A maker of vertical diffusion furnaces for 200 mm wafers needs an automatic shutter for the furnace mouth. Each time the wafer boat is lowered, the open tube lets heat and process gas into the clean loading room. The shutter must close the mouth from below, seal it at room pressure, and clear the way before the boat rises.

It hangs under the furnace's base, beside the mouth, and reports every end position to the furnace's controller. If air or power fails, a closed mouth stays closed and an open shutter must not drift into the boat's path. The tube runs at up to 1,025 °C. Nitrogen, oxygen and steam touch the sealing side. The room allows no shed dust, paint, zinc or bare copper alloy.

Coordinates are in mm from the mouth's axis, seen from above.

| Item | Target or limit |
|---|---|
| Volume | 120 a year |
| Cost, assembled | €5,000 at most |
| Mass, dry | 25 kg at most |
| Mounting face | x -330 to 190, y 295 to 410 |
| M6 threads in it | (-286.5 and 132, 310 and 398.5), (-113, 348), (-113, 398.5), (32.5, 310), (32.5, 376) |
| Opening in the base for connections | x 100 to 150, y 317 to 392 |
| Mouth's flange | 138.5 ± 1 below the base, bore Ø288, flat to Ø312 |
| Lowest point, any position | 55 below the flange |
| Free radius round the mouth's axis when open | 250 |
| Closing | within 5 s |
| Heat into the shutter | 1.5 kW; seal below 200 °C |
| Heat shield to carry | quartz, Ø276 x 7, 1 kg, holes for two 3 mm pins 170 apart |
| Supplies | air 0.4 to 0.6 MPa; suction; 24 V DC; water 2 l/min at up to 0.4 MPa, 1/4 inch tube |
| Greasing | yearly, from below, in place |

**Design reasoning**

**What the mouth and the strip dictate**

The flange is flat from Ø288 to Ø312, so a face seal near Ø300 suits it. I take O-ring AS568-380 in a groove on Ø299, and a disc of Ø318. To leave a radius of 250 free, the disc's centre must move at least 250 + 159 = 409 mm. The mounting face lies beside the mouth, so the disc hangs on a long overhang wherever the drive sits.

**Swing, then lift**

A straight slide is the first option. On a face 520 long, 409 of travel leaves 111 for the carriage. A rod cylinder of that stroke is over 818 long when extended, and the usual rodless one has a sliding band that sheds dust. So the disc swings. The swing axis stands at (-38, 362) and the radius is 364. A turn of 75° moves the disc 443 along the chord and leaves a radius of 284 free.

The disc then has to rise. A lift cylinder at the arm's end would sit in the heat. With a body 44.5 long under a disc 15 thick that starts 10.5 below the flange, it would reach 70 below, against 55 allowed. So the whole swing gear hangs from a second plate, which a 40 x 15 compact cylinder lifts towards the mounting plate. The lift is 15: the ring's crown meets the flange after 9.5, and 5.5 remain for the seal.

A geared servo with its amplifier would take a large share of the €5,000. Air is already there, so three cylinders do the work.

**Keeping disc and arm within 55 mm**

Disc 15, float 6, carrier 10 and a plain arm 22 thick, stacked under the 10.5 gap, reach 63.5. I thin the arm to a fork 10 thick under the disc and let it 4 into the carrier. The lowest point is then 48.5 below the flange.

**Carrying the disc at 364 mm**

Disc and shield weigh 89 N and the seal adds 70 N. At 364 that is 58 N m; with arm and carrier it is about 66 N m. Two 7204 angular contact bearings, back to back, carry it on a 17-4PH pivot shaft. The weakest section that this moment bends is the Ø19.2 undercut: 66,000 / 695 mm³ = 95 MPa. Doubled for the notch that is 190, against a yield of 725 for 17-4PH aged to H1150; the model doesn't name the ageing yet.

Two Ø25 guide shafts, 270 apart, share the moment, about 35 N m each. I estimate that a bought ball bush of this size bears a quarter of that. So each guide gets a hardened 440C bush with a preloaded cage of 3 mm rollers.

Both plates and the arm are 6061. Steel plates alone would add almost 4 kg, most of the 5 kg of mass margin.

**A seal the lift can afford**

At 0.4 MPa the lift gives 1,056 mm² x 0.4 = 422 N. The moving weight takes 168 N and friction about 60 N. A solid ring wants roughly 1 N per mm over 939 mm, far more than is left. A hollow FKM ring, with a wall of 0.75, should take its 0.8 of squeeze at about 70 N.

Three springs of 2.7 N/mm supply that force. Fitted, each gives 45 N; 3 mm lower it gives 53 N, so three less the 89 N of disc and shield leave about 70 N. The disc floats on them and levels itself. Cone-headed sleeves centre it while it is free and let it shift 1.5 once it is sealed.

**Stopping a heavy arm**

The moving parts have an inertia of about 1.5 kg m². A 16 mm cylinder on a 47 mm crank turns them. Throttles alone are not enough: into an empty exhaust, 0.6 MPa puts 121 N x 57 mm = 6.9 J into the arm. A 6 mm urethane pad of 540 N/mm would be crushed by 5 mm.

So a bought rotary damper of 6 N m s/rad sits in the hub. At the ends of the swing it holds the speed to about 0.7 rad/s and the landing to about 0.4 J. The pads then see up to about 820 N.

**Cooling the disc**

The disc is 316L, which resists steam. A 14 x 5 channel makes one lap close to the ring and a loop round the centre. A welded lid closes it from below, so no weld faces the furnace. At 2 l/min, 1.5 kW warms the water by about 11 K. PFA tubes run through the arm and under the hub. The furnace's unions should face the swing axis from 200 (supply) and 180 (return) away, at 41° and 33° from x.

**Staying put without air**

A pilot-operated check valve on the lift cylinder traps the air that holds the disc up. A catch bolt stops the plate 1.5 beyond the stroke if the rod comes loose. Parked, an 8 mm pin overlaps the crank's tail by 8, and the tail can't push it back along its axis. Moved by air alone, the pin would stay drawn back if the air failed just then, and only the damper would slow the arm. So a spring sits on the lock cylinder's rod, between the cylinder's nose and the pin's nut. It pushes the pin out with 14 N at first and 7 N at the end, against about 5 N of friction. At 0.4 MPa the cylinder pulls 26 N, which leaves about 7 N to draw the pin back. Four roller switches report up, down, open and closed.

**Making 120 a year**

No mould or casting pattern pays at this number. Flat pieces are laser cut: carrier, skirt, brackets, covers. The mounting plate is routed; the lift plate, arm and blocks are milled. Most inside corners are rounded for 8 and 10 mm cutters. Shafts, housing and sleeves are turned; the shafts and roller bushes are then ground. Bends have an inside radius of one sheet thickness. Cylinders, damper, bearings, switches and fittings are bought.

**Putting it together**

1. Weld the lid into the disc and the elbows to the lid, press in the shield's pins, screw on the skirt.
2. Build the hub on its shaft, and the roller bushes with cages and wipers.
3. Screw hub, bushes, cylinders, stops and swing switches to the lift plate. The lock's spring goes on its rod before the pin's nut.
4. Fit guide shafts and lift switches to the mounting plate, slide on the lift plate, fit rod bolt and catch bolt.
5. Screw the damper into the arm root, fit shim, spacer and arm root under the hub, then the arm with carrier and disc. Level the arm on its cross pin until the ring lands flat.
6. Fit tubes, covers, hoses and leads; set stops and switches.

**Check against the brief**

The model that follows still lacks the parking lock's sensors named below, and it can't be released without them.

- Volume: met; no made piece needs a mould or pattern.
- Cost: not costed; every made and bought piece has to be priced before release. Air drives, laser-cut blanks and bought units serve it.
- Mass: about 20 kg dry by estimate; to be weighed.
- Mounting face: met, 470 x 102, with eight 6.4 holes on the given threads. Air connector, leads and suction nipple stand up into the base's opening.
- Flange height: met; the float takes ± 2. There is no other height setting.
- Tightness: not shown; the hollow ring's force at 0.8 of squeeze and its leakage are to be tested. Steam attacks common FKM, so the ring's supplier must confirm a peroxide-cured grade that resists it; the model names none.
- Lowest point: met, 48.5 below the flange, or 49.5 if the flange sits 1 high.
- Free radius: met, 284.
- Closing: to be tested. At 0.4 MPa I expect 3.5 s of swing, 1 s of lift and 0.2 s to unlock, 4.7 s in all.
- Heat and seal temperature: to be tested; so are the water's flow at 0.4 MPa and the channel's strength at a proof pressure of 0.6 MPa. The water tubes have 1/4 inch ends.
- Shield: met; two pins hold it in a Ø285 recess, and it passes 5 or more below the flange.
- Air: the sealed lift needs 298 of 422 N at 0.4 MPa, before the check valve's loss; to be tested.
- Holding without air: met for an open shutter: when the air fails, the lock's spring drives the pin out with at least 7 N against about 5 N of friction, which is to be tested. An arm caught in mid-swing can still drift, so the boat must wait until the arm is reported open and the pin out. The pin may then stand in the tail's way, and must be drawn back before the arm moves again. The check valve's leakage is to be tested. If only the power fails, the furnace's valves must keep their position.
- End positions: met for lift and swing, by four switches on 24 V; missed for the lock pin, which has no switch. Its cylinder needs a magnetic piston and two sensors, one for each end; the wire clips, the wire outlet and the furnace's controller must then take two more leads. Whether both sensors find room on its 10 mm stroke, and switch reliably beside the steel roller bush, has to be checked.
- Clean room: no paint or zinc, and brass fittings are nickel plated. Suction draws off dust at the swing rod's seal. Dust is to be tested.
- Greasing: met for the guides, whose nipples face down. The pivot bearings have none: either their supplier confirms that one filling lasts for life, or the hub needs a grease way. Surplus gathers round the guides' heads and must be wiped off.

Weak spots: the damper's rate and the cages' roller count need their suppliers' word. With hot, thin oil the arm could land with about 1.5 J. With the air still pushing, that would squeeze a pad by 2.6 with some 1,400 N, for which stops and crank still have to be worked out; if they can't bear it, a damper with a higher rate when hot must go in. The hollow ring suits only a tube at room pressure. The swing switches are set from above through slots in both plates, so this is best done before mounting.

design.py (build123d, millimetres) builds the pieces and their assembly, and ends with product, the parts list, where each made piece names the folder of its shop programs. Its other words: bodies: what moves as one, the first standing still; joins: how the copies of a body hold; joints: a tree, each at 0 in the pose drawn; stops: copies that meet at the end of a range; loops: pins that close a linkage; followers: pushed along until they touch; springs: their two ends; order: each copy with the way it comes from, and how far; show: about six seconds of the product at work; stands: false if it is held, hung or bolted down; mounted: what a wall, door or bench holds; slack: loose by nature, but captive; bends: pressed aside as the other moves; part_of: the larger machine; in_place: wound, tied or threaded where it sits; carries: the load of its use; yearly: how many are made in a year; spec: the ratings, loads, sizes and flows of such a product; drives: what moves each axis; tools: tool points with their payload; harnesses: wires and cables with their ends, holds and runs, cut to length. Part 1 of 4:

FILE: design.py
"""Automatic furnace-mouth shutter of a 200 mm vertical furnace: a water-cooled disc that swings under the mouth and rises against it."""

import math

from build123d import *


# The swing axis is z, and x runs along the mounting plate. As drawn the arm is parked, the lift up and the lock drawn back.

# Threads and screws
PITCH = {2: 0.4, 3: 0.5, 4: 0.7, 5: 0.8, 6: 1, 8: 1.25}
CLEAR = {2: 2.4, 3: 3.4, 4: 4.5, 5: 5.5, 6: 6.6, 8: 9}
COUNTERBORE = {3: (6.5, 3.4), 4: (7.5, 4.4), 5: (9.5, 5.4), 6: (11, 7)}  # across, deep
BLIND = {2: 5, 3: 7, 4: 8, 5: 8.5, 6: 10}  # the usual depth of a blind thread
RELIEF = {5: (3.8, 2), 6: (4.6, 2), 20: (18.4, 2)}  # behind a turned thread: across, wide
UNDERCUT, UNDERCUT_W, UNDERCUT_R = 0.4, 2.5, 1  # the grinding wheel's run-out at a shoulder
CAP_HEAD = {2: (3.8, 1.5), 3: (5.5, 2.5), 4: (7, 3), 5: (8.5, 4), 6: (10, 5)}  # ISO 4762: across, key
BUTTON_HEAD = {3: (5.7, 1.65, 2), 5: (9.5, 2.75, 3)}  # ISO 7380: across, high, key
G_EIGHTH, G_PITCH = 9.73, 0.907  # ISO 228 G1/8
PLAY, PRESS, STEEL_PRESS = 0.04, 0.05, 0.03  # off a shaft that slips or runs; on a plastic bush, and on steel, that is pressed in
BUSH_EASE = 0.1  # on the bore of a plastic bush, which closes by 0.055 as it is pressed in: 0.085 of play is left
SHEET, COVER_T = 1.5, 1  # switch brackets and outlet plate; covers. Bends have one thickness as their inside radius
CORNER, SMALL_CORNER = 5.5, 4.5  # inside corners, for end mills of 10 and 8

# Axes
PARKED, SWING, REACH = 21, 75, 364  # arm to the plate; its travel; swing axis to the disc's centre
LIFT, LOCK, FLOAT = 15, 10, 6
SEALED, SQUEEZE, WIND_UP = 3, 0.8, 1.7  # what springs, ring and the arm with its plates give under the seal's 70 N
OVERTRAVEL = SEALED + SQUEEZE + WIND_UP  # the ring meets the furnace's flange this far before the lift's end; the float takes 2 either way

# Mounting plate
PLATE_X, PLATE_Y, PLATE_Z, PLATE_T = (-274, 196), (-60, 42), 162, 10
PLATE_TOP = PLATE_Z + PLATE_T
PLATE_NOTCH, PLATE_EDGE = (188.5, 0), 0.5
FIXING_D, FIXING_ROOM = 6.4, 13  # ISO 273 fine, for the furnace's M6 screws; round their heads
END_FIXINGS = [(x, y) for x in (-248.5, 170) for y in (-52, 36.5)]
MID_FIXINGS = [(-75, 36.5), (-75, -14), (70.5, 14), (70.5, -52)]
END_TAPS = [(190, -10), (190, -52), (-268.5, -52), (-268.5, 24)]  # M4
EDGE_TAPS = (-9.5, 9.5)  # M4, in the front edge
SLOT_R, SLOT_ANGLES, SLOT_SHIFTS = 53.5, (180, -20), (-2, -0.5)  # setting slots in both plates, square to a radius of the swing axis
SLOT_L, SLOT_W = 41.5, 9.5  # between centres; the width for the key
PIVOT_WINDOW = 31

# Lift
GUIDES = [(-161, 8), (109, -10)]
GUIDE_D, GUIDE_L, GUIDE_HEAD_D, GUIDE_HEAD_H, GUIDE_SPIGOT, GUIDE_PCD = 25, 76, 40, 10, 11, 21
GUIDE_TAP, GUIDE_MOUTH, GUIDE_ROOM = 7.5, 12.4, 42  # its threads' depth; the countersink for its spigot; in the lift plate, for its head
GUIDE_CENTRES = [(2.5, 4), (4, 5)]  # centre holes: across and deep, top and bottom
BUSH_D, BUSH_L, BUSH_FLANGE, BUSH_FLANGE_T, BUSH_PCD, BUSH_SINK = 40, 52, 50, 10, 51, 5.1
BUSH_CORNERS, BUSH_SINK_D, BUSH_LIP_D = 63, 9, 27
BUSH_LIP_T, BUSH_RELIEF, BUSH_RELIEF_DEPTH, BUSH_ROOT = 1.2, 2, 0.7, 0.6
# Both wipers of a bush lie in closed grooves with their lips up: the lower keeps the grease in, and the upper lifts to let a surplus into the lift plate's well.
WIPER_D, WIPER_T, WIPER_GROOVE = 35, 4, 4.2
WIPER_RIMS, WIPER_MOUTHS = (1.5, 1), (30, 32)  # the steel outside the lower and the upper groove: thick, bore
WIPER_FLOORS = (WIPER_RIMS[0] - BUSH_L, -WIPER_RIMS[1] - WIPER_GROOVE)
GREASE_Z, GREASE_D, GREASE_DEPTH, GREASE_WAY = -6.8, 3, 4, 1.5  # a nipple's seat in the flange's edge, and its way into the bore
ROLLER_D, ROLLER_L, CAGE_L, CAGE_ROWS, CAGE_PITCH, CAGE_ROLLERS = 3, 5, 32, 6, 5.4, 8  # the sealed disc tips each guide with 35 N m
BUSH_PRELOAD = 0.005  # the bore is ground to its shaft and cage
BUSH_BORE, BUSH_FLOOR = GUIDE_D + 2 * ROLLER_D - BUSH_PRELOAD, WIPER_FLOORS[0] + WIPER_GROOVE + BUSH_LIP_T
LIFT_X, LIFT_Y, LIFT_Z, LIFT_T = (-212, 138), (-52, 42), 150, 10
LIFT_TOP = LIFT_Z + LIFT_T
LIFT_NOTCH_X, LIFT_NOTCH_Y, PRONG_HOLE_AT = -193, (-36.5, 12), (-200.5, -45)
RAM_AT, RAM_BORE, RAM_ROD, RAM_L, RAM_PITCH, RAM_SINK, RAM_OUT = (-108.5, 0), 40, 16, 44.5, 40, 7, 7  # lift cylinder, Japanese compact pattern
RAM_PORT_Y, RAM_PORTS, RAM_PORT_DEPTH, RAM_CAP, RAM_PISTON = 31, (11, 36.5), 7.5, 6, 14
RAM_W, RAM_RIB, RAM_GROOVES, RAM_GROOVE_D, RAM_GROOVE_MOUTH = 52, 22, 12, 4, 3  # a rib with two sensor grooves on three sides
ROD_BOLT_HEAD, ROD_BOLT_HEAD_H, ROD_BOLT_L, ROD_THREAD = 20, 4, 22, 13
ROD_BOLT_KEY, ROD_BOLT_SOCKET, ROD_BOLT_PLAIN, ROD_BOLT_SEAT, ROD_ROOM = 5, 3.5, 3, 21, 22
CATCH_AT, CATCH_D, CATCH_HOLE, CATCH_FLATS, CATCH_HEAD_H = (127, -46), 7, 8, 10, 5
CATCH_GAP = 1.5  # the piston ends the stroke; the catch bolt only bears if the rod comes loose
CATCH_L = PLATE_Z - LIFT_Z + LIFT + CATCH_GAP

# Hub
HUB_D, HUB_H, ROOT_H = 75, 33, 33
HOUSING_Z = ROOT_H + HUB_H
HUB_PCD, HUB_PILOT, HUB_BORE = 62, 2, 40
BEARING_BORE, BEARING_D, BEARING_B, BEARING_BALL = 20, 47, 14, 8.4  # 7204, a pair back to back
SHIM_BORE, SHIM_T, SHIM_NIP = 37, 0.5, 0.02  # the shim is chosen to the rings' measured width, so that the spacer nips them
BEARING_Z = HOUSING_Z + HUB_PILOT + SHIM_T + BEARING_B  # where their backs meet
SHAFT_D, SHAFT_FLANGE_D, SHAFT_FLANGE_T, SHAFT_SPIGOT, SHAFT_PCD, SHAFT_END, SHAFT_THREAD = 26, 50, 6, 8, 18, 12, 11
SHAFT_TAP = 12
SHAFT_SHOULDER = LIFT_Z - BEARING_Z - BEARING_B
SHAFT_TAIL_D, SHAFT_TAIL, SHAFT_SLOT = 17, 7, (6, 6.5)  # below the thread; its slot for the damper: wide, deep
SHAFT_L = SHAFT_SHOULDER + 2 * BEARING_B + SHAFT_END + SHAFT_TAIL
SHAFT_CENTRES = (3, 5)  # centre holes, top and bottom
SHAFT_NUT_D, SHAFT_NUT_H = 32, 10
NECK_D, NECK_BORE, NECK_PCD, NECK_DOWEL, DOWEL_L, DOWEL_ROOM = 42, 27, 34.5, 3, 12, 7

# Air alone can't hold the speed of the arm's 1.53 kg m2, so a viscous damper of 6 N m s/rad lies in the hub: its case turns with the arm, and the pivot shaft holds its rotor.
DAMPER_D, DAMPER_H, DAMPER_Z, DAMPER_PCD = 36, 26, 22, 24
DAMPER_SHAFT_D, DAMPER_SHAFT_L, DAMPER_JOURNAL, DAMPER_FLATS = 10, 7.5, 10, SHAFT_SLOT[0] - 0.2  # the flats' play takes the hub's run-out

# Swing drive
CRANK_Z, CRANK_H, CRANK_R, CRANK_ANGLE = 110, 22, 47, -120
DRIVE_Z, TONGUE_T, TONGUE_W, TAIL_L = 123, 6, 12, 43  # the plane of the swing cylinder and the lock
TAIL_Y = (NECK_D / 2 - TONGUE_W, NECK_D / 2)
PIN_X, PIN_Y = CRANK_R * math.cos(math.radians(CRANK_ANGLE)), CRANK_R * math.sin(math.radians(CRANK_ANGLE))
PIN_D, PIN_BUSH_D = 5, 7
CLEVIS_W, CLEVIS_BACK, CLEVIS_NOSE, CLEVIS_THROAT, CLEVIS_GAP, CLEVIS_THREAD = 12, 25, 6, 16.5, 7, 8  # the throat clears the tongue over the piston's whole stroke
PIN_GRIP, PIN_END, PIN_GROOVE = CLEVIS_W + 0.1, 2, (4, 0.8)  # groove for a DIN 6799 clip, size 4
CYLINDER_X, CYLINDER_L, CYLINDER_BORE, CYLINDER_STROKE, CYLINDER_CAP_D, CYLINDER_CAPS = -75, 108, 16, 65, 19, (20, 10)
CYLINDER_PORTS, NOSE_L, PORT_FLAT = (4.5, 14, 103), 8, 0.5  # suction, rod end, rear; from the shoulder
PORT_DEPTH, PORT_AIMS, SOCKET_AIM = 4.2, (75, 80, 100), -90  # the rod end's hose leaves sideways
SWING_ROD_TIP = PIN_X - CLEVIS_BACK + CLEVIS_THREAD - CYLINDER_X
SPARE_STROKE = 5  # behind the parked piston: room for 3.8 of squeeze at the parked pad. The 3 at the other end allow 5 at the closed pad
ROCKER_X, ROCKER_T, ROCKER_W, ROCKER_TAIL_W, ROCKER_FULL = -175, 6, 20, 16, 66
ROCKER_PINS, ROCKER_THREAD = (0, 85), 10  # it turns on the first; the second runs in a slot and keeps side load off the rod
SLIDE_W, SLIDE_L, SLIDE_PLAY, SLIDE_WASHER_D, SLIDE_WASHER_T = 8.5, 9, 0.2, 16, 1.6  # that slot, with a PTFE washer on each side
ROCKER_Z, SLIDE_SEAT = LIFT_Z - SLIDE_PLAY - SLIDE_WASHER_T - ROCKER_T, SLIDE_WASHER_D + 1
ROCKER_PIN_D, ROCKER_HEAD_D, ROCKER_HEAD_H, ROCKER_BUSH_D, ROCKER_FLANGE_T = 8, 14, 2.5, 12, 1.5
ROCKER_PIN_L = LIFT_TOP - ROCKER_HEAD_H - ROCKER_Z - ROCKER_T
ROCKER_SEAT, ROCKER_SLOT = (15, ROCKER_HEAD_H + ROCKER_FLANGE_T), (1.6, 1.4)  # for the pin's head; in it, for a screwdriver: wide, deep
NOSE_T, NOSE_SCREWS, NOSE_TAP = 3, 11, 6

# Swing stops: parked, the cam meets a bolt in the stop block; closed, a bolt in the crank's striker plate meets the lock block
# The damper lets the arm land with 0.26 J at 0.5 MPa, and with 0.4 J at 0.6 even into a vented cylinder. That squeezes a pad (540 N/mm) by 1.5 parked and 1.4 closed, with 820 and 740 N.
STOP_BOLT_L, STOP_HEAD_H, STOP_PAD_D, STOP_PAD = 18, 2, 10, 6  # M5, with a flat urethane pad of Shore 90 A
STOP_ARM, STOP_GAP, STOP_W, STOP_T, STOP_Z, STOP_SCREWS = 30, 9.5, 20, 12, 128, 12
STRIKER_ANGLE, STRIKER_X, STRIKER_Y, STRIKER_Z, STRIKER_H, STRIKER_T = -52, (31, 66), -11, 109, 22, 5
STRIKER_ARM_L, STRIKER_ARM_W, STRIKER_NOTCH, STRIKER_GAP = 42.5, 7, 7, 9
STRIKER_SCREWS, STRIKER_BOLT = [(38, 6), (38, 16)], (53, 9)  # out from the swing axis, up from the plate's lower edge

# Parking lock
LOCK_Y, LOCK_PIN_D, LOCK_PIN_L, LOCK_PIN_CHAMFER, LOCK_THREAD, LOCK_TAP = 25.5, 8, 24, 1, 8, 10
LOCK_NUT_ROOM = (9, 6)  # in the block, for the pin's lock nut: across, deep
LOCK_BLOCK_X, LOCK_BLOCK_T, LOCK_BLOCK_W, LOCK_BLOCK_Z, LOCK_BLOCK_SCREWS = 54, 18, 33, 102, 23
JAW_Y, JAW_Z, JAW_H, JAW_TAP_Y = 19.5, 105, 31, 13  # the gap in the block that the striker runs into
ANVIL_Y, ANVIL_T, ANVIL_SEAT, ANVIL_DEPTH = 16.5, 14, 12, 6  # a step in the jaw's floor, spot-faced square to the closed pad
LOCK_TIP = LOCK_BLOCK_X - LOCK_BLOCK_T / 2
LOCK_X, LOCK_L, LOCK_BORE, LOCK_CAP_D, LOCK_CAPS, LOCK_PORTS = 90, 56, 10, 15, (12.5, 9.5), (8, 51)
LOCK_ROD_TIP = LOCK_X - LOCK_TIP - LOCK_PIN_L + LOCK_THREAD
LOCK_SPRING_D, LOCK_SPRING_WIRE, LOCK_NUT_H = 6.6, 0.65, 2.2  # the spring drives the pin out if the air fails: 14 N drawn back, 7 N out
LOCK_SPRING_L = LOCK_X - NOSE_L - LOCK_TIP - LOCK_PIN_L - LOCK_NUT_H  # drawn back, from the cylinder's nose to the pin's nut
LOCK_BRACKET_W, LOCK_BRACKET_T, LOCK_NOSE_HOLE, LOCK_FOOT, LOCK_FOOT_HOLES = 18, 3, 9, 18, [(12, -4), (12, 4)]

# Switches, lift dog and cam
SWITCH_L, SWITCH_H, SWITCH_T, SWITCH_BELOW, SWITCH_PITCH = 19.8, 10.2, 6.4, 2.9, 9.5
SWITCH_HINGE, SWITCH_REACH, SWITCH_SLOPE, SWITCH_TRAVEL, SWITCH_PLUNGER = (-8.6, 7.6), 16, 12.5, 12.2, -2.5
SWITCH_TABS, SWITCH_TAB_L = (-8, 0.8, 8), 6.4  # common, open at rest, closed at rest
CLICK_Y, PAST_CLICK = 14.5, 0.7  # a switch makes with its roller's crown here, within 0.8, and bears 1 more; each is set this far past its own click
TRIP_X, TRIP_Y, TRIP_ANGLE = 7.3, CLICK_Y - PAST_CLICK, 11.1  # the roller's crown and the lever's turn when a dog presses it
BRACKETS = [(-212, -27, 0), (-235, 6.5, 180)]  # up switch, down switch
BRACKET_W, BRACKET_H, BRACKET_FOOT, BRACKET_BACK, BRACKET_SCREWS, BRACKET_SWITCH = 22, 54, 12, 6.5, 11, (7.3, -38)
BRACKET_TIE, BRACKET_SLOT_Z, BRACKET_SLOT = -22, -30, (20, 3.5)
BRACKET_HOLE = 4.5  # wide, to set how far the dog presses the switch
MOUNT_W, MOUNT_H, MOUNT_T = 8, 5, 2.5  # the tie mount at the foot of the up switch's bracket
LIFT_DOG_X, LIFT_DOG_T, LIFT_DOG_BLADE, LIFT_DOG_Z, LIFT_DOG_TRIP, RAMP = -218.5, 10, 3.5, 125, 6.5, 3
LIFT_DOG_Y, LIFT_DOG_SCREWS = (-31, -24, -13, 14), (28.5, 37.5)  # blade's tip, its ramp's end, web's start, post's start
CAM_R, CAM_Z, CAM_T = SLOT_R - TRIP_Y, CRANK_Z + CRANK_H, 7
LOBE_T, CAM_RECESS = 11, 50  # the lobes stand as high as the parked pad is wide, outside the room for the screws' heads
CAM_LOBES = [(SLOT_ANGLES[0], -1), (SLOT_ANGLES[1] - SWING, 1)]  # open, closed: where each points, and the way it turns to its switch
LOBE_BACK, LOBE_CREST, LOBE_FRONT, LOBE_RISE = -6, 1, 7, 4
STOP_BOLT_Z = CAM_Z + LOBE_T / 2
POST_Z, POST_L, POST_W, POST_SCREWS = 141, 30, 10, 20
POST_SET, POST_CHANNEL = 1.2, (5.7, 5)  # cross slots set the switch's depth this far either way; under each a channel keeps the nut from turning: wide, deep

# Arm; x runs from the swing axis away from the disc
ROOT_X, ROOT_W, ROOT_CORNER, ROOT_BEVEL = -101, 76, 19, 3
ROOT_FLOOR, ROOT_CHEEKS_X, ROOT_POCKET_X, ROOT_CEILING, ROOT_SEAT = 12, -25, -53, 25, 2.5
ARM_X, ARM_W, ARM_Z, ARM_T, ARM_THIN = (-278, -62), 74, 1, 22, 10
ARM_TONGUE_X, ARM_TONGUE_W, ARM_BEVEL_X, ARM_EDGE = -111, 60, -187, 1
ARM_FOOT_X, ROOT_GAP = ARM_BEVEL_X - ARM_T + ARM_THIN, ARM_TONGUE_W + 0.2  # where the slope ends; between the root's cheeks
ARM_SLOTS, ARM_SLOT = [(x, y) for x in (-176, -133) for y in (-30.5, 30.5)], (18, 4.5)
CHANNEL_W, FORK_X = 31, ARM_FOOT_X + 3  # the tubes' channel; from here on it runs right through
TILT_X, TILT_Z, TILT_D, TILT_MOUTH, LEVEL_X, JACK_SEAT_D, JACK_SEAT_Z = -69, 17, 8, 10, -94, 24, 14
LEVEL_Y = (CHANNEL_W + ARM_TONGUE_W) / 4
BALL_SEAT_D, BALL_SEAT_T, BALL_MOUTH, BALL_PAIR_T, BALL_R = 12, 2.8, 11, 4, 9  # DIN 6319 D and C for M6: the levelling screws stay straight as the arm tips
LEVEL_SEAT = (12.4, COUNTERBORE[6][1] + BALL_PAIR_T)  # across, deep
COVER_END, COVER_H, COVER_SCREW, COVER_TAP = -229, 22.5, (-153, 16), 10
COVER_W = ARM_W + 0.3  # inside, with room for the bends' scatter
WASHER_T, SMALL_WASHER_T, SPRING_WASHER_T, SMALL_SPRING_WASHER_T = 0.8, 0.5, 0.9, 0.8  # ISO 7089 and DIN 127 B, M4 and M3
HUB_COVER_Z, HUB_COVER_POSTS = 2, [(0, -34), (0, 34), (30, 17)]  # the water tubes sweep the 120 degrees between the first and the last
SADDLE_X, SADDLE_Y, SADDLE_T, SADDLE_EAR, SADDLE_SLOT = -45, 24, 8, 4, 8

# Disc
ARM_SEAT = ARM_Z + ARM_THIN  # the carrier lies on the arm here
CARRIER_Z, CARRIER_T, CARRIER_BEAM, CARRIER_HIP = 7, 10, 22, (110, 30)  # a kite round the springs and two hips beside the arm
CARRIER_POCKET_W, CARRIER_RELIEF = ARM_W + 4, 1  # in its underside, for the arm with its cover; deeper over the tubes
WINDOW_X, WINDOW_W = (-72, ARM_X[0] + REACH), 80  # in the carrier: 28 from a water nut's axis to the wall, for the spanner
CLAMP_HOLES, CLAMP_HOLE_D = [(x, s * y) for x, y in ((-60, 36), (50, 56)) for s in (-1, 1)], 7.5  # it is screwed down through these for milling
CARRIER_SCREWS, CARRIER_SINK = [(x, y) for x in (95, 122, 149) for y in (-28, 28)], (COUNTERBORE[5][0], 5)  # their heads lie flush in the arm
CARRIER_STEP_X, CARRIER_STEP = 72, 1  # behind the springs its top is lower, since the arm's wind-up tips the tail toward the disc
DISC_D, DISC_T, DISC_EDGE, RECESS_D, RECESS = 318, 15, 4, 285, 2.5
DISC_Z = CARRIER_Z + CARRIER_T + FLOAT
SKIRT_T, SKIRT_W, SKIRT_GAP = 10, 10, ARM_W + 8  # under the disc's rim, it guards the gap in which the disc floats; it is open at the arm
RING_D, CORD, GROOVE_DEPTH, GROOVE_MOUTH, GROOVE_WALL = 299, 5.33, 4.36, 4.4, 66  # dovetail for an AS568-380 ring, stretched 0.7%
CORD_WALL = 0.75  # the ring is hollow, since the lift is too weak to squeeze a solid one
FACE_PINS, FACE_PIN_D, FACE_PIN_L, FACE_PIN_DEPTH, FACE_PIN_CROWN = [(0, -85), (0, 85)], 3, 6, 4.5, 1
WATER_W, WATER_H, LID_W, LID_SEAT_W, LID_T = 14, 5, 19, 19.2, 3
WELD_STOCK, LID_BEVEL = 1, 2  # faced off disc and lid after welding; the lid's 45 degree weld bevel, which lies below that cut and ends at a root face of 1
WATER_LAP, WATER_LOOP, WATER_Y, WATER_BEND = 140, 45, 12, 14
WATER_PORTS = [(52, WATER_Y), (32, -WATER_Y)]  # inlet and outlet, staggered so that no nut lies beside the other
SPRING_PCD, SPRING_D, SPRING_WIRE, SPRING_COILS, SPRING_FREE, SPRING_L = 200, 26, 1.9, 3, 36.5, 20  # 2.7 N/mm, 45 N each as fitted, under 89 N of disc and shield
SPRING_SEAT, SLEEVE_TAP = (27, 1), 6.5  # in the disc: across, deep; the thread above it
CUP_D, CUP_PRESS, CUP_BORE, CUP_FLANGE_D, CUP_FLANGE_T, CUP_SEAT_D, CUP_FLOOR = 32, 0.04, 29, 35, 2, 35.5, 2
# Each sleeve's cone centres the free disc in a guide bush. On the flange the cones lift off, and the disc can tip, shift and grow by 1.5 all round.
SLEEVE_D, SLEEVE_BORE, SLEEVE_HEAD_D, SLEEVE_HEAD_H, SLEEVE_PLAY = 8, 5.2, 14, 1, 1.5
LINER_D, LINER_L, LINER_FLANGE_D, LINER_FLANGE_T = 20, 6, 24, 1.5  # the guide bush
SPRING_Z = DISC_Z + SPRING_SEAT[1] - SPRING_L
CUP_Z = SPRING_Z - CUP_FLOOR

# Water tubes, with 1/4 inch twin-ferrule ends (7/16-20)
# As drawn their outer ends lie loose, unconnected. The furnace's unions face the swing axis from 200 (supply) and 180 (return) away, at 41 and 33 degrees from x:
# joined there, the tubes keep slack over the whole swing, clear the cover's spacers and bend no tighter than radius 65
TUBE_D, TUBE_BORE, TUBE_Z, TUBE_BEND = 6.35, 4.35, 8.5, 25
UNION_D, UNION_PITCH, UNION_AF, UNION_L, UNION_WALL, UNION_BORE = 11.11, 1.27, 14.3, 12.7, 2, 6.8
ELBOW_W, ELBOW_L, ELBOW_STOP, ELBOW_SPIGOT, FERRULE_L, FERRULE_BACK, INSERT_LIP = 12, 17, 9, 8, 6.5, 4.5, 0.7
TUBE_STARTS = [(x - REACH + ELBOW_STOP + INSERT_LIP, y) for x, y in WATER_PORTS]
SUPPLY_WAY = [TUBE_STARTS[0], (-35, WATER_Y), (48, -48), (81, -89), (144, -153)]
RETURN_WAY = [TUBE_STARTS[1], (-17, -WATER_Y), (36, -54), (60, -90), (73, -132), (102, -173)]
NUT_HOME, LOOSE_NUTS = FERRULE_BACK + FERRULE_L + UNION_WALL - UNION_L, (83, 33)  # from a tube's end: a nut on its ferrule; those at the free ends

# Air connector, wire outlet, hose holders
CONNECTOR_AT, CONNECTOR_HOLE, CONNECTOR_FLANGE, CONNECTOR_FLANGE_T, CONNECTOR_SCREWS = (163, -21.5), 36, 42, 4, 34
CONNECTOR_PCD, CONNECTOR_RING_D, CONNECTOR_FACE_D, CONNECTOR_H, CONNECTOR_BELOW = 17.5, 38, 28, 12, 19
OUTLET_AT, OUTLET_HOLE, OUTLET_PLATE_D, OUTLET_SCREWS, OUTLET_BUSH_D, OUTLET_MOUTH = (155, 15), 15, 28, 21.5, 9.6, 8.6
OUTLET_BARB, OUTLET_GRIP, OUTLET_SLIT, OUTLET_BUSH_L = 0.3, 1.7, 2, 5  # the slit bush snaps into its plate
NIPPLE_AT, NIPPLE_H = (177.5, 19), 12
HOSE_D, LOOM_D, PAIR_D, PAIR_PITCH = 4, 6.6, 2.7, 3.6  # a hose; four twisted pairs; one pair; their holes in a holder
WIRE_LOOP = [(160, -46, 127), (192, -56, 113), (214, -55, 114), (211, -44, 129)]  # the first lead's slack for the lift
LOOP_LENGTHS, LOOP_SPREAD = (176, 166, 158, 164), 5.5
HOLDERS, HOLDER_T, HOLDER_DEPTH, HOLDER_Z, HOLDER_EAR, HOLDER_SCREWS = (115, 56, 3, -50, -145), 8, 13, 129, 2, 16
LINE_Y, LOOM_Z, HOSE_Z, HOSE_STAGGER = 49, 155.5, 149, 2
HOSE_ROWS = [(LINE_Y + (-1) ** k * HOSE_STAGGER, HOSE_Z - k * HOSE_D) for k in range(5)]  # staggered, so that the crank's tail passes under the holders
SMALL_FITTING = dict(thread=5, reach=3.5, flats=7, body=7, axis=5.5, mouth=11)
LARGE_FITTING = dict(thread=G_EIGHTH, reach=6, flats=12, body=10, axis=9, mouth=14)
CHECK_D, CHECK_L, PILOT_X, PILOT_FACE = 12, 22, -15.5, 7.5  # the check valve's barrel, and its pilot port
CLIP_X, CLIP_W, CLIP_T, END_CLIP_Y, CLIP_TILTS = (-4.5, 22), 8, 7.5, -35, (30, 10)  # the end clip's thread lies between a bush screw and the catch bolt
CLIP_SEAT_D, CLIP_SEAT_Z, CLIP_SEATS = PAIR_D - 0.1, CLIP_T - 1, (7, 11, 15, 19)
PLUG_W, PLUG_T, PLUG_L, PLUG_BODY, PLUG_PITCH = 9.6, 5.4, 20, 11, 4.2
TIE_Z, TIE_W = 183, 2.5

LOW, HIGH = (Align.CENTER, Align.CENTER, Align.MIN), (Align.CENTER, Align.CENTER, Align.MAX)
FLIP = Rot(180, 0, 0)


def facing(at, way):
    """A place whose z points out of a face."""
    return Location(Plane(origin=at, z_dir=way))


def under(points, z=0):
    """Places on a face that looks down."""
    return [Pos(x, y, z) * FLIP for x, y in points]


def over(points, z):
    """Places on a face that looks up."""
    return [Pos(x, y, z) for x, y in points]


def circle(d, count, start=0, at=(0, 0)):
    turns = [math.radians(start + 360 * k / count) for k in range(count)]
    return [(at[0] + d / 2 * math.cos(a), at[1] + d / 2 * math.sin(a)) for a in turns]


def square(side, at=(0, 0)):
    return circle(side * math.sqrt(2), 4, 45, at)


def point(place, x=0, y=0, z=0):
    return list((place * Pos(x, y, z)).position)


def way(place, x=0, y=0, z=0):
    return list((place * Pos(x, y, z)).position - place.position)


def pair(place, apart):
    """Two points in plan, along the place's x."""
    return [tuple(point(place, s * apart / 2)[:2]) for s in (-1, 1)]


# Where the sub-assemblies stand
ARM = Rot(0, 0, PARKED)
DISC = ARM * Pos(-REACH, 0, 0)
CYLINDER = Pos(CYLINDER_X, PIN_Y, DRIVE_Z)
LOCK_CYLINDER = Pos(LOCK_X, LOCK_Y, DRIVE_Z)
RAM = Pos(*RAM_AT, LIFT_Z)
CONNECTOR = Pos(*CONNECTOR_AT, PLATE_TOP)
STOP = Pos(-STOP_ARM, LOBE_FRONT + STOP_GAP + STOP_T / 2, 0)
STRIKER = Rot(0, 0, STRIKER_ANGLE) * Pos(0, STRIKER_Y, STRIKER_Z) * Location(Plane.XZ)
STOP_BOLTS = [facing((-STOP_ARM, LOBE_FRONT + STOP_PAD, STOP_BOLT_Z), (0, 1, 0)), STRIKER * Pos(*STRIKER_BOLT, STOP_PAD - STRIKER_GAP)]
LOCK_BLOCK = Pos(LOCK_BLOCK_X, LOCK_Y, LOCK_BLOCK_Z)
ANVIL = LOCK_BLOCK.inverse() * Rot(0, 0, SWING) * STOP_BOLTS[1] * Pos(0, 0, ANVIL_DEPTH - STOP_PAD)  # the spot face's mouth, in the lock block
BUSHES = [Pos(*at, LIFT_Z) * Rot(0, 0, turn) for at, turn in zip(GUIDES, (180, 0))]  # their grease ports look to the plate's ends
GREASE_PORT = Location(Plane((BUSH_FLANGE / 2, 0, GREASE_Z), (0, 0, -1), (1, 0, 0)))
POSTS = [Rot(0, 0, angle) * Pos(SLOT_R, -turn * TRIP_X, POST_Z) * Rot(0, 0, 90) for angle, (_, turn) in zip(SLOT_ANGLES, CAM_LOBES)]
BRACKET_PLACES = [Pos(x, y, PLATE_Z) * Rot(0, 0, turn) for x, y, turn in BRACKETS]
SWITCHES = [  # up, down, open, closed
    BRACKET_PLACES[0] * Location(Plane((BRACKET_SWITCH[0], SHEET - BRACKET_BACK + SWITCH_T, BRACKET_SWITCH[1]), (0, 0, 1), (0, -1, 0))),
    BRACKET_PLACES[1] * Location(Plane((BRACKET_SWITCH[0], -BRACKET_BACK - SWITCH_T, BRACKET_SWITCH[1]), (0, 0, -1), (0, 1, 0))),
    POSTS[0] * Rot(0, 180, 0),
    POSTS[1] * Pos(0, 0, -SWITCH_T),
]
TRIPPED = (TRIP_ANGLE, 0, TRIP_ANGLE, 0)
SWING_PORTS = [CYLINDER * Pos(-x, 0, PORT_FLAT - CYLINDER_CAP_D / 2) * Rot(0, 0, aim) * FLIP for x, aim in zip(CYLINDER_PORTS, PORT_AIMS)]
LOCK_FITTINGS = [LOCK_CYLINDER * Pos(x, 0, PORT_FLAT - LOCK_CAP_D / 2) * Rot(0, 0, aim) * FLIP for x, aim in zip(LOCK_PORTS, (-15, -15))]
RAM_FITTINGS = [RAM * Pos(0, RAM_PORT_Y, -z) * Rot(-90, 0, 0) * Rot(0, 0, -aim) for z, aim in zip(RAM_PORTS, (0, 235))]
PILOT_PORT = Location(Plane((PILOT_X, PILOT_FACE, LARGE_FITTING["axis"]), (1, 0, 0), (0, 1, 0)))
PILOT_TEE = RAM_FITTINGS[0] * PILOT_PORT
CLIPS = [  # on the lift plate's end, under the mounting plate
    Location(Plane((LIFT_X[1], END_CLIP_Y, LIFT_Z + LIFT_T / 2), (0, 0, -1), (1, 0, 0))) * Rot(0, 0, CLIP_TILTS[0]),
    Location(Plane((*END_TAPS[0], PLATE_Z), (-1, 0, 0), (0, 0, -1))) * Rot(0, 0, CLIP_TILTS[1]),
]
PLUGS = [  # on their free leads, which enter at z = 0: up, down, open, closed
    Pos(138, 1, 207) * Rot(0, 0, -30),
    *[Pos(x, y, z) * Rot(0, 0, aim) * Location(Plane.YZ) for x, y, z, aim in ((158, -13, 197, -88), (169, -10, 196, -80), (162, -12, 206, -84))],
]
GUIDE_SCREWS = [p for at in GUIDES for p in circle(GUIDE_PCD, 4, 0, at)]
BUSH_SCREWS = [p for at in GUIDES for p in circle(BUSH_PCD, 4, 45, at)]
BLOCK_SCREWS = pair(STOP, STOP_SCREWS) + circle(LOCK_BLOCK_SCREWS, 2, 90, (LOCK_BLOCK_X, LOCK_Y))
LOCK_BRACKET_SCREWS = [(LOCK_X + x, LOCK_Y + y) for x, y in LOCK_FOOT_HOLES]
BRACKET_HOLES = [p for place in BRACKET_PLACES for p in pair(place, BRACKET_SCREWS)]
HOLDER_HOLES = [x + s * HOLDER_SCREWS / 2 for x in HOLDERS for s in (-1, 1)]
HOLDER_SEATS = {HOSE_D + 0.2: [(y - LIFT_Y[1], z - HOLDER_Z) for y, z in HOSE_ROWS], PAIR_D + 0.1: square(PAIR_PITCH, (LINE_Y - LIFT_Y[1], LOOM_Z - HOLDER_Z))}
PLATE_TAPS = {3: BRACKET_HOLES + square(CONNECTOR_SCREWS, CONNECTOR_AT) + circle(OUTLET_SCREWS, 2, 0, OUTLET_AT), 4: END_TAPS, 5: [CATCH_AT, NIPPLE_AT]}
LIFT_TAPS = {3: LOCK_BRACKET_SCREWS, 5: BUSH_SCREWS + square(RAM_PITCH, RAM_AT)}
LIFT_EDGE_TAPS = {3: [facing((x, LIFT_Y[1], LIFT_T / 2), (0, 1, 0)) for x in HOLDER_HOLES],
                  4: [*[facing((LIFT_DOG_X, y, LIFT_T / 2), (-1, 0, 0)) for y in LIFT_DOG_SCREWS], facing((LIFT_X[1], END_CLIP_Y, LIFT_T / 2), (1, 0, 0))]}
POST_HOLES = [p for post in POSTS for p in pair(post, POST_SCREWS)]
SHAFT_SCREWS, HUB_SCREWS, HOUSING_SCREWS, DAMPER_SCREWS = circle(SHAFT_PCD, 4), circle(HUB_PCD, 6), circle(HUB_PCD, 6, PARKED), circle(DAMPER_PCD, 2)
NECK_SCREWS, NECK_DOWELS, CAM_DOWELS = circle(NECK_PCD, 4), circle(NECK_PCD, 2, 45), circle(NECK_PCD, 2, -45)
STRIKER_TAPS = [Pos(0, 0, -CRANK_Z) * STRIKER * Pos(*at) for at in STRIKER_SCREWS]
LEVEL_SCREWS, TILT_SCREWS, SADDLE_SCREWS = ([(x, -y), (x, y)] for x, y in ((LEVEL_X, LEVEL_Y), (TILT_X, LEVEL_Y), (SADDLE_X, SADDLE_Y)))
ARM_SCREWS = [(x - REACH, y) for x, y in CARRIER_SCREWS]
CONNECTOR_PORTS = circle(CONNECTOR_PCD, 6, 30)
SPRINGS, SKIRT_SCREWS = circle(SPRING_PCD, 3, 60), circle(DISC_D - SKIRT_W, 6, 30)


def drill(d, depth):
    """A hole at each of the current places."""
    Cylinder(d / 2, depth, align=HIGH, mode=Mode.SUBTRACT)


def tap(d, depth=None):
    """A blind thread, its core hole two pitches deeper."""
    depth = depth or BLIND[d]
    drill(d, depth)
    drill(d - PITCH[d], depth + 2 * PITCH[d])


def ream(d, depth):
    """A blind pin hole, its pilot 1 deeper."""
    drill(d, depth)
    drill(d - 0.2, depth + 1)


def counterbore(d, depth):
    drill(CLEAR[d], depth)
    drill(*COUNTERBORE[d])


def hexagon(flats, z0, z1, mode=Mode.ADD):
    with BuildSketch(Plane.XY.offset(z0)) as outline:
        RegularPolygon(flats / 2, 6, major_radius=False)
    extrude(outline.sketch, z1 - z0, mode=mode)


def turned(*points, rounded=None):
    """Revolves a half section of (radius, z) about z. rounded: {radius: its corners}."""
    with BuildSketch(Plane.XZ) as half:
        Polygon(*points, align=None)
        for radius, places in (rounded or {}).items():
            fillet(corners(half, *places), radius)
    revolve(half.sketch.faces(), Axis.Z)


def undercut(r, z):
    """From a ground seat up to its shoulder; the last two corners are rounded."""
    return [(r, z - UNDERCUT_W), (r - UNDERCUT, z - UNDERCUT_W + UNDERCUT), (r - UNDERCUT, z)]


def corners(sketch, *points):
    """The sketch's corners nearest to the points."""
    return [sketch.vertices().sort_by_distance((*p, 0))[0] for p in points]


def angle_section(plane, leg, foot, t=SHEET):
    """The section of a bent bracket: its heel at the plane's origin, the foot along x and the leg along y."""
    with BuildSketch(plane) as section:
        Polygon((0, 0), (foot, 0), (foot, t), (t, t), (t, leg), (0, leg), align=None)
        fillet(corners(section, (t, t)), t)
        fillet(corners(section, (0, 0)), 2 * t)
    return section.sketch


# ---------------------------------------------------------------- fixed to the furnace


def setting_slots(wide):
    """The open switch's post slides in the first, the closed switch's in the second."""
    with BuildSketch() as slots:
        with Locations(*[Rot(0, 0, angle) * Pos(SLOT_R, shift) for angle, shift in zip(SLOT_ANGLES, SLOT_SHIFTS)]):
            SlotCenterToCenter(SLOT_L, wide, rotation=90)
    return slots.sketch


def make_mounting_plate():
    (x0, x1), (y0, y1), (xn, yn) = PLATE_X, PLATE_Y, PLATE_NOTCH
    with BuildPart() as plate:
        with BuildSketch() as outline:
            Polygon((x0, y0), (x1, y0), (x1, yn), (xn, yn), (xn, y1), (x0, y1), align=None)
            fillet(corners(outline, PLATE_NOTCH), CORNER)
        extrude(amount=PLATE_T)
        chamfer(plate.edges().filter_by(Plane.XY), PLATE_EDGE)
        extrude(setting_slots(SLOT_W), PLATE_T, mode=Mode.SUBTRACT)
        for d, places in ((FIXING_D, END_FIXINGS + MID_FIXINGS), (PIVOT_WINDOW, [(0, 0)]), (CONNECTOR_HOLE, [CONNECTOR_AT]), (OUTLET_HOLE, [OUTLET_AT]),
                          (GUIDE_SPIGOT, GUIDES), (CLEAR[8], [RAM_AT]), *PLATE_TAPS.items()):
            with Locations(*over(places, PLATE_T)):
                drill(d, PLATE_T)
        with Locations(*over(GUIDE_SCREWS, PLATE_T)):
            counterbore(4, PLATE_T)
        with Locations(*under(GUIDES)):
            Cone(0, GUIDE_MOUTH / 2, GUIDE_MOUTH / 2, align=HIGH, mode=Mode.SUBTRACT)
        with Locations((*RAM_AT, PLATE_T)):
            drill(ROD_BOLT_SEAT, ROD_BOLT_HEAD_H)
        with Locations(*[facing((x, y0, PLATE_T / 2), (0, -1, 0)) for x in EDGE_TAPS]):
            tap(4)
    return plate.part


def make_guide_shaft():
    r, head, spigot = GUIDE_D / 2, GUIDE_HEAD_D / 2, (GUIDE_SPIGOT - PLAY) / 2
    relief = undercut(r, -GUIDE_HEAD_H)
    with BuildPart() as shaft:
        turned((0, -GUIDE_L), (r - 1, -GUIDE_L), (r, 1 - GUIDE_L), *relief, (head, -GUIDE_HEAD_H), (head, 0),  # head
               (spigot, 0), (spigot, PLATE_T - 0.5), (spigot - 0.5, PLATE_T), (0, PLATE_T), rounded={UNDERCUT_R: relief[1:], 0.6: [(spigot, 0)]})
        for place, centre in zip((Pos(0, 0, PLATE_T), Pos(0, 0, -GUIDE_L) * FLIP), GUIDE_CENTRES):
            with Locations(place):
                drill(*centre)
        with PolarLocations(GUIDE_PCD / 2, 4):
            tap(4, GUIDE_TAP)
    return shaft.part


def make_rod_bolt():
    with BuildPart() as bolt:
        Cylinder(ROD_BOLT_HEAD / 2, ROD_BOLT_HEAD_H, align=LOW)
        Cylinder(4, ROD_BOLT_L, align=HIGH)
        chamfer(bolt.edges().sort_by(Axis.Z)[-1], 0.4)
        chamfer(bolt.edges().sort_by(Axis.Z)[0], 0.8)
        hexagon(ROD_BOLT_KEY, ROD_BOLT_HEAD_H - ROD_BOLT_SOCKET, ROD_BOLT_HEAD_H, Mode.SUBTRACT)
        with Locations((0, 0, ROD_BOLT_HEAD_H)):  # room for the broach's chips
            drill(ROD_BOLT_KEY + 0.1, ROD_BOLT_SOCKET + 1)
    return bolt.part


def sleeve(outside, bore, length):
    with BuildPart() as part:
        with BuildSketch():
            Circle(outside / 2)
            Circle(bore / 2, mode=Mode.SUBTRACT)
        extrude(amount=length)
    return part.part


def make_rod_spacer():
    return sleeve(18, CLEAR[8], PLATE_Z - LIFT_Z - RAM_OUT)


def make_catch_bolt():
    neck, wide = RELIEF[5]
    with BuildPart() as bolt:
        turned((0, -CATCH_L), (CATCH_D / 2, -CATCH_L), (CATCH_D / 2, 0), (neck / 2, 0), (neck / 2, wide), (2.5, wide), (2.5, PLATE_T - 0.6), (1.9, PLATE_T), (0, PLATE_T))
        hexagon(CATCH_FLATS, -CATCH_L - CATCH_HEAD_H, -CATCH_L)
    return bolt.part


def make_switch_bracket():
    x, z = BRACKET_SWITCH
    with BuildPart() as bracket:
        extrude(angle_section(Plane((0, -BRACKET_BACK, 0), (0, 1, 0), (-1, 0, 0)), BRACKET_H, BRACKET_FOOT), BRACKET_W / 2, both=True)
        with GridLocations(BRACKET_SCREWS, 0, 2, 1):
            drill(BRACKET_HOLE, SHEET)
        with BuildSketch(Plane.XZ.offset(BRACKET_BACK)):
            with Locations((x, z - SWITCH_PITCH / 2), (x, z + SWITCH_PITCH / 2)):
                Circle(CLEAR[2] / 2)
            with Locations((0, BRACKET_SLOT_Z)):  # for the lead's tie
                SlotOverall(*BRACKET_SLOT, rotation=90)
        extrude(amount=-SHEET, mode=Mode.SUBTRACT)
    return bracket.part


def make_outlet_plate():
    with BuildPart() as plate:
        with BuildSketch():
            Circle(OUTLET_PLATE_D / 2)
            Circle(OUTLET_BUSH_D / 2, mode=Mode.SUBTRACT)
            with GridLocations(OUTLET_SCREWS, 0, 2, 1):
                Circle(CLEAR[3] / 2, mode=Mode.SUBTRACT)
        extrude(amount=SHEET)
    return plate.part


def make_outlet_bush():
    r, bore, barb = OUTLET_BUSH_D / 2, LOOM_D / 2, OUTLET_BUSH_D / 2 + OUTLET_BARB
    with BuildPart() as bush:
        turned((bore, -OUTLET_BUSH_L), (r - 0.5, -OUTLET_BUSH_L), (barb, -OUTLET_GRIP - 1), (barb, -OUTLET_GRIP), (r, -OUTLET_GRIP),  # barb
               (r, 0), (5.5, 0), (5.5, 1), (5, 1.5), (OUTLET_MOUTH / 2, 1.5), (bore, 1.5 + bore - OUTLET_MOUTH / 2))
        Box(OUTLET_SLIT, OUTLET_BUSH_D, 3 * OUTLET_BUSH_L, align=(Align.CENTER, Align.MAX, Align.CENTER), mode=Mode.SUBTRACT)
    return bush.part


# ---------------------------------------------------------------- lift


def rocker_slot(wide, run_out=0):
    """The way of the rocker's second pin; run_out lengthens it toward the front edge."""
    with BuildSketch() as slot:
        with Locations((ROCKER_X + ROCKER_PINS[1], PIN_Y - run_out / 2)):
            SlotCenterToCenter(SLIDE_L + run_out, wide, rotation=90)
    return slot.sketch


def make_lift_plate():
    (x0, x1), (y0, y1), xn, (yn0, yn1) = LIFT_X, LIFT_Y, LIFT_NOTCH_X, LIFT_NOTCH_Y
    with BuildPart() as plate:
        with BuildSketch() as outline:
            Polygon((x0, y0), (x1, y0), (x1, y1), (LIFT_DOG_X, y1), (LIFT_DOG_X, yn1), (xn, yn1), (xn, yn0), (x0, yn0), align=None)
            fillet(corners(outline, (xn, yn0), (xn, yn1)), CORNER)
            with Locations(MID_FIXINGS[0]):  # this hole opens to the edge
                Rectangle(FIXING_ROOM, FIXING_ROOM, align=(Align.CENTER, Align.MIN), mode=Mode.SUBTRACT)
        extrude(amount=LIFT_T)
        for d, places in ((GUIDE_ROOM, GUIDES), (ROD_ROOM, [RAM_AT]), (SHAFT_SPIGOT, [(0, 0)]), (CLEAR[5], SHAFT_SCREWS), (CATCH_HOLE, [CATCH_AT, PRONG_HOLE_AT]),
                          (FIXING_ROOM, MID_FIXINGS),  # room for the heads of the furnace's screws
                          (ROCKER_BUSH_D, [(ROCKER_X, PIN_Y)]), *LIFT_TAPS.items()):
            with Locations(*over(places, LIFT_T)):
                drill(d, LIFT_T)
        with Locations((ROCKER_X, PIN_Y, LIFT_T)):
            drill(*ROCKER_SEAT)
        extrude(rocker_slot(SLIDE_W), LIFT_T, mode=Mode.SUBTRACT)
        extrude(Pos(0, 0, LIFT_T) * rocker_slot(SLIDE_SEAT, SLIDE_SEAT), -ROCKER_HEAD_H - SLIDE_WASHER_T, mode=Mode.SUBTRACT)
        with Locations(*over(BLOCK_SCREWS, LIFT_T)):
            counterbore(4, LIFT_T)
        wide, deep = COUNTERBORE[3]
        extrude(setting_slots(CLEAR[3]), LIFT_T, mode=Mode.SUBTRACT)
        extrude(Pos(0, 0, LIFT_T) * setting_slots(wide), -deep, mode=Mode.SUBTRACT)
        for d, places in LIFT_EDGE_TAPS.items():
            with Locations(*places):
                tap(d)
    return plate.part

def roller_bush_blank():
    """The flange's seat is z = 0; the bush finds its shaft before it is screwed tight. A lip over the lower wiper keeps the cage in."""
    r, flange, bore, lip, seat = BUSH_D / 2, BUSH_CORNERS / 2, BUSH_BORE / 2, BUSH_LIP_D / 2, WIPER_D / 2
    relief = [(bore + BUSH_RELIEF_DEPTH, BUSH_FLOOR + BUSH_RELIEF), (bore + BUSH_RELIEF_DEPTH, BUSH_FLOOR)]  # for the grinding wheel
    (low, high), (foot, head) = WIPER_FLOORS, (d / 2 for d in WIPER_MOUTHS)
    lower, upper = ([(seat, z + WIPER_GROOVE), (seat, z)] for z in WIPER_FLOORS)
    with BuildPart() as bush:
        turned((lip, low + WIPER_GROOVE), *lower, (foot, low), (foot, 0.3 - BUSH_L), (foot + 0.3, -BUSH_L), (r - 0.8, -BUSH_L), (r, 0.8 - BUSH_L),
               (r, -BUSH_FLANGE_T), (flange, -BUSH_FLANGE_T), (flange, 0), (head + 0.3, 0), (head, -0.3), (head, high + WIPER_GROOVE), *upper, (bore + 0.3, high), (bore, high - 1.5),
               (bore, BUSH_FLOOR + BUSH_RELIEF), *relief, (lip, BUSH_FLOOR), rounded={BUSH_ROOT: [(r, -BUSH_FLANGE_T), *lower, *upper, *relief]})
    return bush.part


def make_roller_bush():
    with BuildPart() as bush:
        add(roller_bush_blank())
        Box(BUSH_FLANGE, BUSH_FLANGE, 3 * BUSH_L, mode=Mode.INTERSECT)
        with Locations(*under(circle(BUSH_PCD, 4, 45), -BUSH_FLANGE_T)):
            drill(CLEAR[5], BUSH_FLANGE_T)
            drill(BUSH_SINK_D, BUSH_SINK)
        with Locations(GREASE_PORT):
            drill(GREASE_D, GREASE_DEPTH)
            drill(GREASE_WAY, (BUSH_FLANGE - GUIDE_D) / 2)
            with Locations((0, 0, -GREASE_DEPTH)):  # the drill's point
                Cone(0, GREASE_D / 2, 0.3 * GREASE_D, align=HIGH, mode=Mode.SUBTRACT)
    return bush.part


def make_lift_dog():
    """The blade's upper ramp trips the up switch, the post's lower ramp the down switch."""
    (tip, ramp, web, post), top = LIFT_DOG_Y, LIFT_TOP - LIFT_DOG_Z
    crest = LIFT_DOG_TRIP + RAMP
    with BuildPart() as dog:
        with BuildSketch(Plane.YZ) as blade:
            Polygon((tip, 0), (post, 0), (post, top), (web, top), (web, crest), (tip, crest), align=None)  # web
            fillet(corners(blade, (web, crest)), SMALL_CORNER)
        extrude(amount=-LIFT_DOG_BLADE)
        with BuildSketch(Plane.XZ.offset(-post)):
            Polygon((0, 0), (0, top), (-LIFT_DOG_T, top), (-LIFT_DOG_T, LIFT_DOG_TRIP), (-LIFT_DOG_BLADE, 0), align=None)
        extrude(amount=post - LIFT_Y[1])
        with BuildSketch(Plane.XZ.offset(-tip)):
            Polygon((0, LIFT_DOG_TRIP), (0, crest), (-RAMP, crest), align=None)
        extrude(amount=tip - ramp, mode=Mode.SUBTRACT)
        with Locations(Plane((0, ramp, crest), (0, 0, 1), (1, 0, 0))):  # where the cutter runs out of the upper ramp
            Cone(0, RAMP, RAMP, align=HIGH, mode=Mode.SUBTRACT)
        with Locations(*[facing((0, y, top - LIFT_T / 2), (1, 0, 0)) for y in LIFT_DOG_SCREWS]):
            drill(CLEAR[4], LIFT_DOG_T)
    return dog.part


def make_stop_block():
    height = LIFT_Z - STOP_Z
    with BuildPart() as block:
        Box(STOP_W, STOP_T, height, align=LOW)
        chamfer(block.edges().filter_by(Axis.Y).group_by(Axis.Z)[0], 3)
        with Locations(facing((0, STOP_T / 2, STOP_BOLT_Z - STOP_Z), (0, 1, 0))):
            drill(5, STOP_T)
        with Locations(*over(circle(STOP_SCREWS, 2), height)):
            tap(4)
    return block.part


def post_slots():
    with BuildSketch() as slots:
        with GridLocations(POST_SCREWS, 0, 2, 1):
            SlotCenterToCenter(2 * POST_SET, CLEAR[3], rotation=90)
    return slots.sketch


def make_switch_post():
    with BuildPart() as post:
        Box(POST_L, POST_W, LIFT_Z - POST_Z, align=LOW)
        extrude(post_slots(), LIFT_Z - POST_Z, mode=Mode.SUBTRACT)
        with GridLocations(POST_SCREWS, 0, 2, 1):
            Box(POST_CHANNEL[0], POST_W, POST_CHANNEL[1], align=LOW, mode=Mode.SUBTRACT)
        with GridLocations(SWITCH_PITCH, 0, 2, 1):
            Hole(1)
    return post.part


def lock_block_side(floor_y):
    """The block from the side, with its jaw's floor at that y."""
    floor, lip = floor_y - LOCK_Y, JAW_Z - LOCK_BLOCK_Z
    with BuildSketch() as side:
        Rectangle(LOCK_BLOCK_W, LIFT_Z - LOCK_BLOCK_Z, align=(Align.CENTER, Align.MIN))
        with Locations((floor, lip)):  # jaw
            Rectangle(LOCK_BLOCK_W, JAW_H, align=(Align.MAX, Align.MIN), mode=Mode.SUBTRACT)
        fillet(corners(side, (floor, lip), (floor, lip + JAW_H)), CORNER)
    return Plane.YZ.offset(-LOCK_BLOCK_T / 2) * side.sketch


def make_lock_block():
    with BuildPart() as block:
        extrude(lock_block_side(JAW_Y), LOCK_BLOCK_T)
        extrude(lock_block_side(ANVIL_Y), ANVIL_T)
        with Locations(ANVIL):
            drill(ANVIL_SEAT, ANVIL_DEPTH)
        with Locations(facing((LOCK_BLOCK_T / 2, 0, DRIVE_Z - LOCK_BLOCK_Z), (1, 0, 0))):
            drill(LOCK_PIN_D, LOCK_BLOCK_T)
            drill(*LOCK_NUT_ROOM)
        with Locations(*over(circle(LOCK_BLOCK_SCREWS, 2, 90), LIFT_Z - LOCK_BLOCK_Z)):
            tap(4)
        with Locations(*under([(0, JAW_TAP_Y - LOCK_Y)])):
            drill(3, JAW_Z - LOCK_BLOCK_Z + CORNER)
    return block.part


def make_lock_bracket():
    drop, t = LIFT_Z - DRIVE_Z, LOCK_BRACKET_T
    with BuildPart() as bracket:
        extrude(angle_section(Plane((-t, 0, 0), (1, 0, 0), (0, 1, 0)), drop + LOCK_BRACKET_W / 2, LOCK_FOOT + t, t), LOCK_BRACKET_W / 2, both=True)
        with Locations(*LOCK_FOOT_HOLES):
            drill(CLEAR[3], t)
        with Locations(facing((0, 0, -drop), (1, 0, 0))):
            drill(LOCK_NOSE_HOLE, t)
    return bracket.part


def make_lock_pin():
    with BuildPart() as pin:
        Cylinder((LOCK_PIN_D - 2 * PLAY) / 2, LOCK_PIN_L, align=LOW)
        chamfer(pin.edges().sort_by(Axis.Z)[0], LOCK_PIN_CHAMFER)
        with Locations((0, 0, LOCK_PIN_L)):
            tap(4, LOCK_TAP)
    return pin.part


def make_hose_holder():
    height = LIFT_TOP - HOLDER_Z
    with BuildPart() as holder:
        with BuildSketch(Plane.XZ) as foot:
            with Locations((0, height)):
                Rectangle(HOLDER_T, height, align=(Align.CENTER, Align.MAX))
                Rectangle(HOLDER_SCREWS + 8, LIFT_T, align=(Align.CENTER, Align.MAX))
            fillet(corners(foot, *circle(HOLDER_T, 2, 0, (0, height - LIFT_T))), SMALL_CORNER)
        extrude(amount=-HOLDER_EAR)
        Box(HOLDER_T, HOLDER_DEPTH, height, align=(Align.CENTER, Align.MIN, Align.MIN))
        with Locations(*[facing((x, HOLDER_EAR, height - LIFT_T / 2), (0, 1, 0)) for x, _ in circle(HOLDER_SCREWS, 2)]):
            drill(CLEAR[3], HOLDER_EAR)
        for d, seats in HOLDER_SEATS.items():
            with Locations(*[facing((HOLDER_T / 2, y, z), (1, 0, 0)) for y, z in seats]):
                drill(d, HOLDER_T)
    return holder.part


def clip_section():
    with BuildSketch(Plane.XZ) as section:
        with Locations((CLIP_X[0], 0)):
            RectangleRounded(CLIP_X[1] - CLIP_X[0], CLIP_T, 1, align=Align.MIN)
    return section.sketch


def make_wire_clip():
    """Its screw is at the origin. Each lead snaps into a seat of its own, which is narrower than the lead."""
    with BuildPart() as clip:
        extrude(clip_section(), CLIP_W / 2, both=True)
        with Locations(*[facing((x, CLIP_W / 2, CLIP_SEAT_Z), (0, 1, 0)) for x in CLIP_SEATS]):
            drill(CLIP_SEAT_D, CLIP_W)
        Hole(CLEAR[4] / 2)
    return clip.part
